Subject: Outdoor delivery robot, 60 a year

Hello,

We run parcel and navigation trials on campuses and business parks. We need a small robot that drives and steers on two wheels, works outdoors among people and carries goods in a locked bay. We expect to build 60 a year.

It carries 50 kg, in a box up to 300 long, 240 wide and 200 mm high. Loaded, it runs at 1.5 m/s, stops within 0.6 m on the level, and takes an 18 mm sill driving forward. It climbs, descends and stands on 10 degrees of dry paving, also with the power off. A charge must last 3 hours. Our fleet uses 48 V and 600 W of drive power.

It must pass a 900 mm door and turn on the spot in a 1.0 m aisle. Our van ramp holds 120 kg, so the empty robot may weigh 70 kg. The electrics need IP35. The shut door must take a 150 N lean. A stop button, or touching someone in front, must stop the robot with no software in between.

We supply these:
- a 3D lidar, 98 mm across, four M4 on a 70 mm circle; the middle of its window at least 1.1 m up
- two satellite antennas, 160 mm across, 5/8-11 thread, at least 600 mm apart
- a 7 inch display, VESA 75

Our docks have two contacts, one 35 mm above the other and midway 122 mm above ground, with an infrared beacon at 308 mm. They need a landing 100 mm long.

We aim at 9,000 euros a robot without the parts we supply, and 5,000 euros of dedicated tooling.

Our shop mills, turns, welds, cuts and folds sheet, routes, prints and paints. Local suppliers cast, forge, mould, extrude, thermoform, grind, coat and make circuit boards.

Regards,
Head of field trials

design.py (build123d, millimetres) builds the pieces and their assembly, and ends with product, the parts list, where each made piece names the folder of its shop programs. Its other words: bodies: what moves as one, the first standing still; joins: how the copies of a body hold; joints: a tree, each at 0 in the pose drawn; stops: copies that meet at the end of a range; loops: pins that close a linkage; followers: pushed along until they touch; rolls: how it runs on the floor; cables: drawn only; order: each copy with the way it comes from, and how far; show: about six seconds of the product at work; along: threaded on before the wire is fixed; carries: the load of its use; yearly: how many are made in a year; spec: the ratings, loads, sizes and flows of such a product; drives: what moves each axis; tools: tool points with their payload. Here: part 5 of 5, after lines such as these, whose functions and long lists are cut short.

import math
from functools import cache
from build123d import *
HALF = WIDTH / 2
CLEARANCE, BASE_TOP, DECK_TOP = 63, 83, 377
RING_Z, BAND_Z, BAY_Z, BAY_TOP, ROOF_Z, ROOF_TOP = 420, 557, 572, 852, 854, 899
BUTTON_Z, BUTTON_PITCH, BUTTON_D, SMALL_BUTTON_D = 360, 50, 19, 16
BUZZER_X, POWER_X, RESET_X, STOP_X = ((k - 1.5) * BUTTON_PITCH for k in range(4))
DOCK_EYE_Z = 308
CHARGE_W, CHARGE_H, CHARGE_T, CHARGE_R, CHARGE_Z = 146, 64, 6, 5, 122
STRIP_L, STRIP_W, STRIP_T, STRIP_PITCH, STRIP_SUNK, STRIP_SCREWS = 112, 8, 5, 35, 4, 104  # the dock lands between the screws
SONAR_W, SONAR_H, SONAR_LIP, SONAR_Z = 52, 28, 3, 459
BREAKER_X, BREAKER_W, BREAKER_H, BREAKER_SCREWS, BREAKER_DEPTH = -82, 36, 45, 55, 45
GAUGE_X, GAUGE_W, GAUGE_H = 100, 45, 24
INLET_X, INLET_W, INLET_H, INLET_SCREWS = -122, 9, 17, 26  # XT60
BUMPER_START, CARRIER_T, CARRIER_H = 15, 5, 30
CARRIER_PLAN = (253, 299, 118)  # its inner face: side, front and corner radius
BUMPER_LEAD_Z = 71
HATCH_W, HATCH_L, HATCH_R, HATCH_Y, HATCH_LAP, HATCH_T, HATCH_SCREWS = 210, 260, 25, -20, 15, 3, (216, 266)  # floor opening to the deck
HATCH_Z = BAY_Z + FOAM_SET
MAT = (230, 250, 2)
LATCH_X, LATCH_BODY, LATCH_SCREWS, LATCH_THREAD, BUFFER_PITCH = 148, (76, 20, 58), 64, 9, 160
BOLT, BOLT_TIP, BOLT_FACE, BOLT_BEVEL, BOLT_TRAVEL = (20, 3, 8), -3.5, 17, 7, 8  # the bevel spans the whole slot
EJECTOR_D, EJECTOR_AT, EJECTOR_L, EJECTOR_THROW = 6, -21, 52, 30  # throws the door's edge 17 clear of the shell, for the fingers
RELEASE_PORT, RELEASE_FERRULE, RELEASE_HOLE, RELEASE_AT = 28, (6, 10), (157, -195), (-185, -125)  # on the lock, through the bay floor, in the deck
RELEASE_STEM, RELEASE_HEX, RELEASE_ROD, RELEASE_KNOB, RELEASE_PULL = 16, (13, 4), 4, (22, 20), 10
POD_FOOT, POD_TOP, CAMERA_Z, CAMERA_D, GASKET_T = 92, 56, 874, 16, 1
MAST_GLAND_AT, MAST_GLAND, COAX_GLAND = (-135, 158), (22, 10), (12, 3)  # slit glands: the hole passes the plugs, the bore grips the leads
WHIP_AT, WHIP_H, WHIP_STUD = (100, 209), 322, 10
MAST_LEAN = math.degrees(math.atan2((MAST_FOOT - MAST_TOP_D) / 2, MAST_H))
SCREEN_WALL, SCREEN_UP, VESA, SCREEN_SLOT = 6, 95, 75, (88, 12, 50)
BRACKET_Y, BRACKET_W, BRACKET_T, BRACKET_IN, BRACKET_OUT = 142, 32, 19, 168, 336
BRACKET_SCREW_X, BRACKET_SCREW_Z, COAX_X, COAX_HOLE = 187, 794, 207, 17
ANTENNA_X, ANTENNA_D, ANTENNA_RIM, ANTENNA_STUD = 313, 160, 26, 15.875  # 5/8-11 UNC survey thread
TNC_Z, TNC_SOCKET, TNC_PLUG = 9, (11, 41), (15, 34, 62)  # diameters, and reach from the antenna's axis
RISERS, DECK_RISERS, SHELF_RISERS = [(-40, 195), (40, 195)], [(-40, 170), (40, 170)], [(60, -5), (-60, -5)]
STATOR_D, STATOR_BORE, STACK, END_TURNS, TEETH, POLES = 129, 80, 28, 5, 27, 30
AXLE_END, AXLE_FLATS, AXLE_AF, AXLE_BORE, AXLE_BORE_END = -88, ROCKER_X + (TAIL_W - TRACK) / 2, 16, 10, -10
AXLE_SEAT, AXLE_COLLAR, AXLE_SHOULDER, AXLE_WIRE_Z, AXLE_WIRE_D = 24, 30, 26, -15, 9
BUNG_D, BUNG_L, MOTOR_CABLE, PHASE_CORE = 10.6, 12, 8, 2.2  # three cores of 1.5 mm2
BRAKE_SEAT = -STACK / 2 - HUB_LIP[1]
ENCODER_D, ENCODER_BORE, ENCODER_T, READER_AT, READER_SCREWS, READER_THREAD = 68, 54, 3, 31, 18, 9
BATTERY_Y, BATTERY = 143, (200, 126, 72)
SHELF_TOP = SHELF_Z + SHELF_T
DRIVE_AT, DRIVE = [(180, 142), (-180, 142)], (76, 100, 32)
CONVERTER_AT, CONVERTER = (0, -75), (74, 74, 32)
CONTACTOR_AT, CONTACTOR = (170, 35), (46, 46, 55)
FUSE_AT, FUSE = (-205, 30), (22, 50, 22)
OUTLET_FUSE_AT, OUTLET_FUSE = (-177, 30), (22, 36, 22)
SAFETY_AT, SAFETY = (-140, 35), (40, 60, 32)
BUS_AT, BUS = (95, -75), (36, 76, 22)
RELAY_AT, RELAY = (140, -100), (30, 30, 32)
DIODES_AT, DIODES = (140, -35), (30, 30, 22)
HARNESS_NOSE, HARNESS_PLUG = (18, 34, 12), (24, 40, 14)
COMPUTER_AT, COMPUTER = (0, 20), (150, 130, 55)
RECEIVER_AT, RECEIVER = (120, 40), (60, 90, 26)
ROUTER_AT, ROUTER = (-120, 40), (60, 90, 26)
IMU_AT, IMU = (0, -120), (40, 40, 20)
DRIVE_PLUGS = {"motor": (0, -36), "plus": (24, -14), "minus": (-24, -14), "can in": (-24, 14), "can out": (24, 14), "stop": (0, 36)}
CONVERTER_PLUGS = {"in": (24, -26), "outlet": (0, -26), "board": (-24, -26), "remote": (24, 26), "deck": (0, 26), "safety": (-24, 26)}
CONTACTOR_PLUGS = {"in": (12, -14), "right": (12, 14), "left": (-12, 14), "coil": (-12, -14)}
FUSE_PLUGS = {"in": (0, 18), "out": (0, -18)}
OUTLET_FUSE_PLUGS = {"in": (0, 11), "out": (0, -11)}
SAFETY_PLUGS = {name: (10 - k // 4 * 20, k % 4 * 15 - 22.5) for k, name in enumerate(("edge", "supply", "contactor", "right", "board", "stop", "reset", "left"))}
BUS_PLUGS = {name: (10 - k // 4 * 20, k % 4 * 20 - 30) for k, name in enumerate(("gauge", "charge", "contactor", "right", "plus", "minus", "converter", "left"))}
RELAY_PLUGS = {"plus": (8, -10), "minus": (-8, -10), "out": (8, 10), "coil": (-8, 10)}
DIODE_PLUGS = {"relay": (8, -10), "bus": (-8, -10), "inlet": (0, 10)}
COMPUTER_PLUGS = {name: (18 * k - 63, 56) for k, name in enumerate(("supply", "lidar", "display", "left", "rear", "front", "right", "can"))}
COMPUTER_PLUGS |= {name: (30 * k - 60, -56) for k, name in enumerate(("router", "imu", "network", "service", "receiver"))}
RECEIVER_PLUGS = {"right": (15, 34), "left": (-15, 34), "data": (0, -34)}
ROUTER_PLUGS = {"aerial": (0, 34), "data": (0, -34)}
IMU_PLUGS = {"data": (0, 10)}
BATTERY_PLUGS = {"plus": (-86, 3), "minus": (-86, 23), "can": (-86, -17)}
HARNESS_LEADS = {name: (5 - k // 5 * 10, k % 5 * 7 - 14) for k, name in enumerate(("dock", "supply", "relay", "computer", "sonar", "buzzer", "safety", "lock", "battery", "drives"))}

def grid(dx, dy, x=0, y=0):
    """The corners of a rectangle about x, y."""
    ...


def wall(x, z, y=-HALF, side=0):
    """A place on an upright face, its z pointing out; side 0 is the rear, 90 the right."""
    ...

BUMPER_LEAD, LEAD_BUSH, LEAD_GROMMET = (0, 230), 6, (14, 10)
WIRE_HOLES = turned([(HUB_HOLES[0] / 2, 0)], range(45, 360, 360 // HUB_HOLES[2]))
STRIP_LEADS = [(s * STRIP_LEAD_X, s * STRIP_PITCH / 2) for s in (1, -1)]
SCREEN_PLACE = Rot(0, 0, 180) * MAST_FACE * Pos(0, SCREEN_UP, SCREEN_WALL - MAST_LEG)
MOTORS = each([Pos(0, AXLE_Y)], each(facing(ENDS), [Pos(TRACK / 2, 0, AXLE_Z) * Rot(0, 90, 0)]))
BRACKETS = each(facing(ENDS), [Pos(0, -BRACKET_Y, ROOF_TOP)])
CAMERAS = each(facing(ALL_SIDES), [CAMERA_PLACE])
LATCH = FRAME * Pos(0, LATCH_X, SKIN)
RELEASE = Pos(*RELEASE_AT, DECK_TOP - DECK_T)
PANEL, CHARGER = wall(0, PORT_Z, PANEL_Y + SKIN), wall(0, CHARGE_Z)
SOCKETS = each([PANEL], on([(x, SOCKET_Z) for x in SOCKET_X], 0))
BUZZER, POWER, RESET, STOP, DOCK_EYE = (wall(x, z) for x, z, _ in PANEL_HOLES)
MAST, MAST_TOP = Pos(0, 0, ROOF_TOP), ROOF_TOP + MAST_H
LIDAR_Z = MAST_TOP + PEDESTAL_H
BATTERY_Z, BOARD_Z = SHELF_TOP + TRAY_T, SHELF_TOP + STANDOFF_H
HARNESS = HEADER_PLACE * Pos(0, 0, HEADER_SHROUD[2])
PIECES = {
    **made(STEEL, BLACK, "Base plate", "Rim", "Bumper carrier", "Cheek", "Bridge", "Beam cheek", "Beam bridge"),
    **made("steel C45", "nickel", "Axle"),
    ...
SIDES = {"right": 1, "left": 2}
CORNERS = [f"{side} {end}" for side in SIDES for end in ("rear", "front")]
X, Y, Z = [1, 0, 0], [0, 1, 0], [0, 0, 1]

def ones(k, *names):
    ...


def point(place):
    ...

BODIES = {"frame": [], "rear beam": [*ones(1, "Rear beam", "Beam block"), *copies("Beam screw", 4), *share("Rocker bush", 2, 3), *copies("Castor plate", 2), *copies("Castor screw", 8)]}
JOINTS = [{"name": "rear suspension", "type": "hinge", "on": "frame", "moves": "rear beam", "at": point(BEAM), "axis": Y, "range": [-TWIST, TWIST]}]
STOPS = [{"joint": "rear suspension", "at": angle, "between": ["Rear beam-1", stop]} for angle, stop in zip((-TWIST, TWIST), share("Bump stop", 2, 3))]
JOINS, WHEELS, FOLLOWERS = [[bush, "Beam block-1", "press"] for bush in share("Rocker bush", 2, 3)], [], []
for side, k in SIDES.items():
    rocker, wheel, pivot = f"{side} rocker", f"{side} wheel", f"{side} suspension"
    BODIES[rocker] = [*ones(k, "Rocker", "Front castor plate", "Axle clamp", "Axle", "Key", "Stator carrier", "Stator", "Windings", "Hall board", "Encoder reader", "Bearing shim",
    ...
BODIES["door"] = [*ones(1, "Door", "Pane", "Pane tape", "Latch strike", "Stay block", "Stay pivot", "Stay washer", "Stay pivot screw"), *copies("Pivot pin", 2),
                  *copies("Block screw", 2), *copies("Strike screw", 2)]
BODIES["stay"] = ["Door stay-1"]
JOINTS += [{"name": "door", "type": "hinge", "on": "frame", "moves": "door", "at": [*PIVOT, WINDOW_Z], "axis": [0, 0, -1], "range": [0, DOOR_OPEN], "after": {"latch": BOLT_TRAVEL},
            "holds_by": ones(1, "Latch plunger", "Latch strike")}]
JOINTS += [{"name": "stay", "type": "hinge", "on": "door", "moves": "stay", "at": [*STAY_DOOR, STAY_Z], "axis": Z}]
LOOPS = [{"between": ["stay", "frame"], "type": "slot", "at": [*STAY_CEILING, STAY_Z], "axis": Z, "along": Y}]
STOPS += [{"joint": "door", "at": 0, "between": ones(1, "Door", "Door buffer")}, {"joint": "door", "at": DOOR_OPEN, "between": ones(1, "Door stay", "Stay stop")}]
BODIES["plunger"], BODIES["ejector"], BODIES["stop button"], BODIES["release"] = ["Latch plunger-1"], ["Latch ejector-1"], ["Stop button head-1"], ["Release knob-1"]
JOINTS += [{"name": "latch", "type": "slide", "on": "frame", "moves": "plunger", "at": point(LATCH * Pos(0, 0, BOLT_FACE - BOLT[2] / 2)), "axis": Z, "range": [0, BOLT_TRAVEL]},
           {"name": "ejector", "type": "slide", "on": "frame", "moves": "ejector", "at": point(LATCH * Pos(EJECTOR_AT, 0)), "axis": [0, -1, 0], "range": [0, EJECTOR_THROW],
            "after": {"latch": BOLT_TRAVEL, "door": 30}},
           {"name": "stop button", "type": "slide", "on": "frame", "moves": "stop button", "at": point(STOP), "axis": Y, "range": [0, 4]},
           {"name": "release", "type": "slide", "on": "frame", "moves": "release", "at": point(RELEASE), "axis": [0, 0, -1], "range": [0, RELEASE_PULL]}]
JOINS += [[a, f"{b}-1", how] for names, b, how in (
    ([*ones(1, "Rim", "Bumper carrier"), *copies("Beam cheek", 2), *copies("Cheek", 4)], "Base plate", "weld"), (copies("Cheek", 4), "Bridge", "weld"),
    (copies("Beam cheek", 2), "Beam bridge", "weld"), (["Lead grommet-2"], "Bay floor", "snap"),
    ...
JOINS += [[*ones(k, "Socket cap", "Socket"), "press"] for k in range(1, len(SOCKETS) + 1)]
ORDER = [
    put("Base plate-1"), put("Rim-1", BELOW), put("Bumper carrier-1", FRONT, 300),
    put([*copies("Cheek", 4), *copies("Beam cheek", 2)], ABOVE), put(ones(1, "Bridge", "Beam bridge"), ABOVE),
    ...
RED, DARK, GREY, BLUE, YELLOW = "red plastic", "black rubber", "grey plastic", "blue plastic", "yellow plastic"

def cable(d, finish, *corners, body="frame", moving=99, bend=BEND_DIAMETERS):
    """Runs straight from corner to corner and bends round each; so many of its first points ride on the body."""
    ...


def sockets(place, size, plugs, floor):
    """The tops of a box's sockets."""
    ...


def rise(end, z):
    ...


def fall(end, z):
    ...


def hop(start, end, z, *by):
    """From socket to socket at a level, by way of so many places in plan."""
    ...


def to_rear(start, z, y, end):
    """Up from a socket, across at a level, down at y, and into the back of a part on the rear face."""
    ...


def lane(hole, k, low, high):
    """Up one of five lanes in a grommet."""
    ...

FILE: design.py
def riser(start, hole, k, low, high):
    """Up from a socket, across to its lane in a grommet."""
    return [*rise(start, low), *lane(hole, k, low, high)]


def spots(place, *points):
    return [point(place * Pos(p)) for p in points]


def motor_cables(side, k):
    """The jacket ends in the axle's bore; its cores leave by the cross hole for windings, brake, Hall board and encoder. It hangs in a free loop under the shelf."""
    motor, body, socket, riser_at = MOTORS[k - 1], f"{side} rocker", drives[k - 1]["motor"], SHELF_RISERS[k - 1]
    jacket, bend_out, hole = AXLE_WIRE_Z - 15, spots(motor, (0, 0, AXLE_END - 45))[0], WIRE_HOLES[1]
    out = lambda x, y: [(x, y, jacket), (x, y, AXLE_WIRE_Z + x), (-AXLE_COLLAR / 2 - 5, y, AXLE_WIRE_Z + x)]
    return [cable(MOTOR_CABLE, DARK, *spots(motor, (0, 0, jacket)), bend_out, (*riser_at, 170), (*riser_at, 340), *fall(socket, 340), body=body, moving=2),
            *[cable(PHASE_CORE, finish, *spots(motor, *out(0, y), (-31, y, -18.3), (-44, y, -17.5)), body=body) for y, finish in ((-2.3, RED), (0, YELLOW), (2.3, BLUE))],
            cable(1.6, DARK, *spots(motor, *out(-2.4, 0), (-25, 9, -18.5), (-38, 9, BRAKE_SEAT + 0.8)), body=body),
            cable(1.4, GREY, *spots(motor, *out(2, -2), (-24, -8, -15), (-31, -10, -20), (-48, -10, -20)), body=body),
            cable(1.4, GREY, *spots(motor, *out(2, 2), (*hole, AXLE_WIRE_Z + 2), (*hole, STACK / 2 + 3), (5 - READER_AT, 3, STACK / 2 + 3)), body=body)]


def up_the_mast(dx, z):
    """Through the roof's gland and along the open left front leg, to the room under the pedestal."""
    (x, y), lean, length = MAST_GLAND_AT, math.radians(MAST_LEAN), 150
    return [(x + dx, y, z), (x + dx, y, ROOF_TOP + 10), (x + dx, y - length * math.sin(lean), ROOF_TOP + 10 + length * math.cos(lean))]


def coax(k, hole, n):
    ends = spots(BRACKETS[k - 1], (170, 50, -16), (COAX_X, 0, -16), (COAX_X, 0, BRACKET_T + TNC_Z), (ANTENNA_X - TNC_PLUG[2], 0, BRACKET_T + TNC_Z))
    return cable(3, DARK, *riser(receiver["right" if k == 1 else "left"], hole, n, 520 + 5 * k, ends[0][2]), *ends)


def camera_lead(name, k, hole, n):
    ends = spots(CAMERAS[k - 1], (0, 0, -40), (0, 0, GASKET_T - 22))
    return cable(3, DARK, *riser(computer[name], hole, n, 485 + 5 * k, ends[0][2]), *ends)


def strip_lead(start, z, y, end):
    """Down past the shelf, over the rear bridge, and down again behind it."""
    return [*to_rear(start, z, y, (end[0], -216, 186)), (end[0], -216, end[2]), end]


def release_cable():
    """The pull cable's sheath, in wide bends: from under the lock through the bay floor, behind the rear posts and down to the deck."""
    (x, y, z), end = spots(LATCH, (-LATCH_BODY[0] / 2 - RELEASE_FERRULE[1], 0, RELEASE_PORT))[0], spots(RELEASE, (0, 0, RELEASE_STEM + RELEASE_FERRULE[1]))[0]
    return cable(4, DARK, (x, y, z), (x, y, z - 12), (*RELEASE_HOLE, BAY_Z + 20), (*RELEASE_HOLE, 510), (end[0], -210, 510), *fall(end, 510), bend=10)


def behind(place, depth, x=0, y=0):
    return spots(place, (x, y, -depth))[0]


def sensor_link(side):
    """Round a corner of the ring, from one ultrasonic sensor to the next."""
    this, following = wall(0, SONAR_Z, side=side), wall(0, SONAR_Z, side=side - 90)
    return cable(3, GREY, *spots(this, (-10, 0, -22), (-10, 0, -38), (38 - HALF, 0, -38)), *spots(following, (10, 0, -38), (10, 0, -22)))


battery = sockets((0, BATTERY_Y), BATTERY, BATTERY_PLUGS, BATTERY_Z)
drives = [sockets(place, DRIVE, DRIVE_PLUGS, SHELF_TOP) for place in DRIVE_AT]
converter, contactor, fuse, outlet_fuse, safety, bus, relay, diodes = (sockets(*box, SHELF_TOP) for box in (
    (CONVERTER_AT, CONVERTER, CONVERTER_PLUGS), (CONTACTOR_AT, CONTACTOR, CONTACTOR_PLUGS), (FUSE_AT, FUSE, FUSE_PLUGS), (OUTLET_FUSE_AT, OUTLET_FUSE, OUTLET_FUSE_PLUGS),
    (SAFETY_AT, SAFETY, SAFETY_PLUGS), (BUS_AT, BUS, BUS_PLUGS), (RELAY_AT, RELAY, RELAY_PLUGS), (DIODES_AT, DIODES, DIODE_PLUGS)))
board = {name: point(HARNESS * Pos(*xy, HARNESS_PLUG[2])) for name, xy in HARNESS_LEADS.items()}
computer, receiver, router, imu = (sockets(*box, DECK_TOP) for box in ((COMPUTER_AT, COMPUTER, COMPUTER_PLUGS), (RECEIVER_AT, RECEIVER, RECEIVER_PLUGS),
                                                                       (ROUTER_AT, ROUTER, ROUTER_PLUGS), (IMU_AT, IMU, IMU_PLUGS)))
poles = [behind(PANEL, BREAKER_DEPTH, *xy) for xy in grid(18, 30, BREAKER_X)]  # plus out, plus in, minus out, minus in
outlets = [behind(place, 12) for place in SOCKETS]  # 12 V, CAN, network, service
strips = [behind(CHARGER, STRIP_SUNK - CHARGE_T, *xy) for xy in STRIP_LEADS]  # upper, lower
LEFT_RISER, RIGHT_RISER = RISERS
EDGE_LANE, COUPLING_Z = (SHELF_RISERS[1][0] + 8, SHELF_RISERS[1][1]), MAST_TOP - 36

# Supply rails
#   48 V, 30 A    battery (10 Ah) > fuse > two-pole breaker > distribution block
#   48 V, fused   its branches: converter 5 A, gauge 1 A, charge diodes 5 A. One diode takes the charger inlet, the other the strips behind their relay,
#                 so the pack's voltage reaches neither
#   48 V, 30 A    distribution block > contactor (50 A, precharged) > both servo drives (10 A each, 30 A peak), 4 mm2 red and black
#   12 V, 16 A    converter, switched by the power button > control board (1.5 A fuse), safety relay (3 A with contactor and brakes), rear outlet (2 A fuse),
#                 computer (7 A with the cameras, lidar, display and router that it feeds)
#   5 V, 0.5 A    control board's step-down converter > ultrasonic sensors, dock sensor; 3.3 V, 0.1 A for its own chips. The drives feed their encoders and Hall boards
# Drivers and inputs
#   hub motors    phases (3 x 1.5 mm2), Hall board and encoder of each > its servo drive, one 8 mm cable through the axle; no fans
#   brakes        safety relay's contact (12 V) > yellow cable > each drive's brake switch > two more cores of the motor cable (2 x 0.5 mm2, 1.3 A, then held at half volts).
#                 Springs set them when that contact opens, the power fails, or the drive faults or parks: 12 N m a wheel, against the 10 that the laden robot needs on 10 degrees
#   CAN           computer > board > left drive > right drive > rear socket, with a stub to the battery, which reports volts, current and temperature.
#                 The 120 ohm terminators are switched on in the computer and the right drive, and off in the left drive
#   stop button   both contacts, and the safety edge > safety relay, with no software between. At once it takes the drives' torque off, sets the brakes and opens
#                 the contactor; the reset button closes it again only if the mirror contact shows that it had opened
#   board J1      in: dock sensor, stop state, door switch, voltage on the strips, ultrasonic sensors;
#                 out: drive permit (Q1), charge relay (Q2; only with the dock in sight and voltage on the strips), buzzer (Q3), door lock (Q4)
#   computer      four cameras, lidar, display, inertial unit, receiver with both antennas, router with the whip aerial, two rear sockets
CABLES = [
    cable(4, RED, *hop(battery["plus"], fuse["in"], 354, (-86, 80))),
    cable(4, RED, *to_rear(fuse["out"], 294, -166, poles[1])),
    cable(4, DARK, *to_rear(battery["minus"], 366, -166, poles[3])),
    cable(4, RED, *to_rear(bus["plus"], 284, -156, poles[0])),
    cable(4, DARK, *to_rear(bus["minus"], 284, -156, poles[2])),
    cable(4, RED, *hop(bus["contactor"], contactor["in"], 330)),
    cable(4, RED, *hop(contactor["right"], drives[0]["plus"], 324)),
    cable(4, RED, *hop(contactor["left"], drives[1]["plus"], 314, (-156, 70))),
    cable(4, DARK, *hop(bus["right"], drives[0]["minus"], 302)),
    cable(4, DARK, *hop(bus["left"], drives[1]["minus"], 294)),
    *[lead for side in SIDES.items() for lead in motor_cables(*side)],
    cable(5, DARK, *hop(bus["converter"], converter["in"], 294)),
    cable(3, DARK, *to_rear(bus["gauge"], 282, -180, behind(PANEL, 16, GAUGE_X))),
    cable(5, DARK, *hop(bus["charge"], diodes["bus"], 286)),
    cable(5, DARK, *to_rear(diodes["inlet"], 324, -195, behind(PANEL, 12, INLET_X))),
    cable(5, DARK, *hop(diodes["relay"], relay["out"], 294)),
    cable(3, RED, *strip_lead(relay["plus"], 304, -180, strips[1])),
    cable(3, DARK, *strip_lead(relay["minus"], 290, -160, strips[0])),
    cable(3, DARK, *hop(converter["board"], board["supply"], 304)),
    cable(3, DARK, *hop(converter["safety"], safety["supply"], 300)),
    cable(3, DARK, *hop(converter["outlet"], outlet_fuse["in"], 294)),
    cable(3, DARK, *to_rear(outlet_fuse["out"], 292, -195, outlets[0])),
    cable(5, DARK, *riser(converter["deck"], DECK_RISERS[0], 0, 346, 470), *fall(computer["supply"], 470)),
    cable(3, GREY, *to_rear(converter["remote"], BUTTON_Z, -180, behind(POWER, 37))),
    cable(3, DARK, (0, CARRIER_PLAN[1] + CARRIER_T, BUMPER_LEAD_Z), (*BUMPER_LEAD, BUMPER_LEAD_Z), (*BUMPER_LEAD, 165), (0, 60, 165), (*EDGE_LANE, 200), (*EDGE_LANE, 340),
          *fall(safety["edge"], 340)),

    cable(3, YELLOW, *rise(safety["stop"], 342), (STOP_X, -130, 342), (STOP_X, -180, BUTTON_Z), behind(STOP, 28)),
    cable(3, GREY, *rise(safety["reset"], 290), (RESET_X, -130, 290), (RESET_X, -180, BUTTON_Z), behind(RESET, 37)),
    cable(3, YELLOW, *hop(safety["contactor"], contactor["coil"], 312)),
    cable(3, YELLOW, *hop(safety["right"], drives[0]["stop"], 334, (DRIVE_AT[0][0], 70))),
    cable(3, YELLOW, *hop(safety["left"], drives[1]["stop"], 306)),
    cable(3, GREY, *hop(board["safety"], safety["board"], 338)),
    cable(3, GREY, *hop(board["relay"], relay["coil"], 310)),
    cable(3, BLUE, *riser(board["computer"], DECK_RISERS[1], 0, 318, 470), *fall(computer["can"], 470)),
    cable(3, GREY, *riser(board["sonar"], DECK_RISERS[1], 2, 326, SONAR_Z), *spots(wall(0, SONAR_Z, side=180), (10, 0, -38), (10, 0, -22))),
    *[sensor_link(side) for side in (180, 90, 0)],
    cable(3, GREY, *to_rear(board["buzzer"], BUTTON_Z, -180, behind(BUZZER, 22))),
    cable(3, GREY, *to_rear(board["dock"], DOCK_EYE_Z, -200, behind(DOCK_EYE, 22))),
    cable(3, GREY, *riser(board["lock"], DECK_RISERS[1], 4, 328, 490), *lane(RIGHT_RISER, 3, 540, 600), (34, 160, 600), (205, 160, 600), (205, -180, 600), (205, -212, BAY_Z + 4),
          *fall(spots(LATCH, (-LATCH_BODY[0] / 2, 0, 11))[0], BAY_Z + 4)),
    release_cable(),
    cable(3, BLUE, *hop(board["battery"], battery["can"], 348)),
    cable(3, BLUE, *hop(board["drives"], drives[1]["can in"], 312)),
    cable(3, BLUE, *hop(drives[1]["can out"], drives[0]["can in"], 322)),
    cable(3, BLUE, *rise(drives[0]["can out"], 300), (225, 100, 300), *to_rear((200, 0, 0), 300, -195, outlets[1])[1:]),
    *[cable(4, BLUE, *rise(computer[name], 480), (x, -205, 480), (x, -205, 330), (end[0], -190, end[2]), end) for name, x, end in (("network", 40, outlets[2]), ("service", 54, outlets[3]))],
    *[cable(4, GREY, *hop(box["data"], computer[name], 465)) for name, box in (("router", router), ("receiver", receiver), ("imu", imu))],
    *[camera_lead(*lead) for lead in (("rear", 1, LEFT_RISER, 0), ("right", 2, RIGHT_RISER, 0), ("front", 3, RIGHT_RISER, 2), ("left", 4, LEFT_RISER, 1))],
    coax(1, RIGHT_RISER, 4),
    coax(2, LEFT_RISER, 2),
    cable(3, DARK, *riser(router["aerial"], RIGHT_RISER, 1, 535, 868), *fall((*WHIP_AT, ROOF_TOP - 14), 868)),
    cable(4.5, DARK, *riser(computer["lidar"], LEFT_RISER, 3, 480, 876), *up_the_mast(-2.3, 876), (-135, -15, COUPLING_Z), (-110, -15, COUPLING_Z)),
    cable(15, DARK, (-110, -15, COUPLING_Z), (-35, -15, COUPLING_Z)),  # the lidar's M12 coupling, in reach from below
    cable(4.5, DARK, (-35, -15, COUPLING_Z), *fall((0, 0, LIDAR_Z - 10), COUPLING_Z)),
    cable(4, DARK, *riser(computer["display"], LEFT_RISER, 4, 486, 866), *up_the_mast(2.3, 866), (-125, 20, MAST_TOP - 35), (SCREEN_SLOT[0], 12, MAST_TOP - 35),
          *spots(MAST * SCREEN_PLACE, (-SCREEN_SLOT[0], 0, -22), (-SCREEN_SLOT[0], 0, 0))),
]

product = {
    "name": "Two-wheel differential robot",
    "yearly": 60,
    "pieces": PIECES,
    "bodies": BODIES,
    "joins": JOINS,
    "joints": JOINTS,
    "stops": STOPS,
    "loops": LOOPS,
    "followers": FOLLOWERS,
    "drives": [{"joint": f"{side} wheel", "by": ones(k, "Stator", "Magnet ring"), "rated": 12, "peak": 30, "speed": 860, "brake": True} for side, k in SIDES.items()],
    "tools": [{"on": "Floor mat-1", "at": [0, HATCH_Y, HATCH_Z + HATCH_T + MAT[2]], "payload_kg": 50}],
    "carries": [{"on": ["Floor hatch-1"], "newtons": 490}],
    "rolls": {"along": Y, "wheels": WHEELS},
    "cables": CABLES,
    "order": ORDER,
    "show": [
        {"move": {"roll": -600}, "seconds": 1.8},
        {"move": {"latch": BOLT_TRAVEL}, "seconds": 0.2},
        {"move": {"door": 6, "ejector": EJECTOR_THROW}, "seconds": 0.2},
        {"move": {"door": 90}, "seconds": 1},
        {"move": {"door": 6}, "seconds": 0.9},
        {"move": {"door": 0, "ejector": 0}, "seconds": 0.2},
        {"move": {"latch": 0}, "seconds": 0.2},
        {"move": {"roll": -540, **{f"{corner} swivel": 180 for corner in CORNERS}}, "seconds": 0.6},
        {"move": {"roll": 0}, "seconds": 1.6},
    ],
    "spec": {"grams": 60000, "volts": 48, "watts": 600, "ip": 35, "run_hours": 3, "loads": [{"joint": "door", "newtons": 150}]},
}
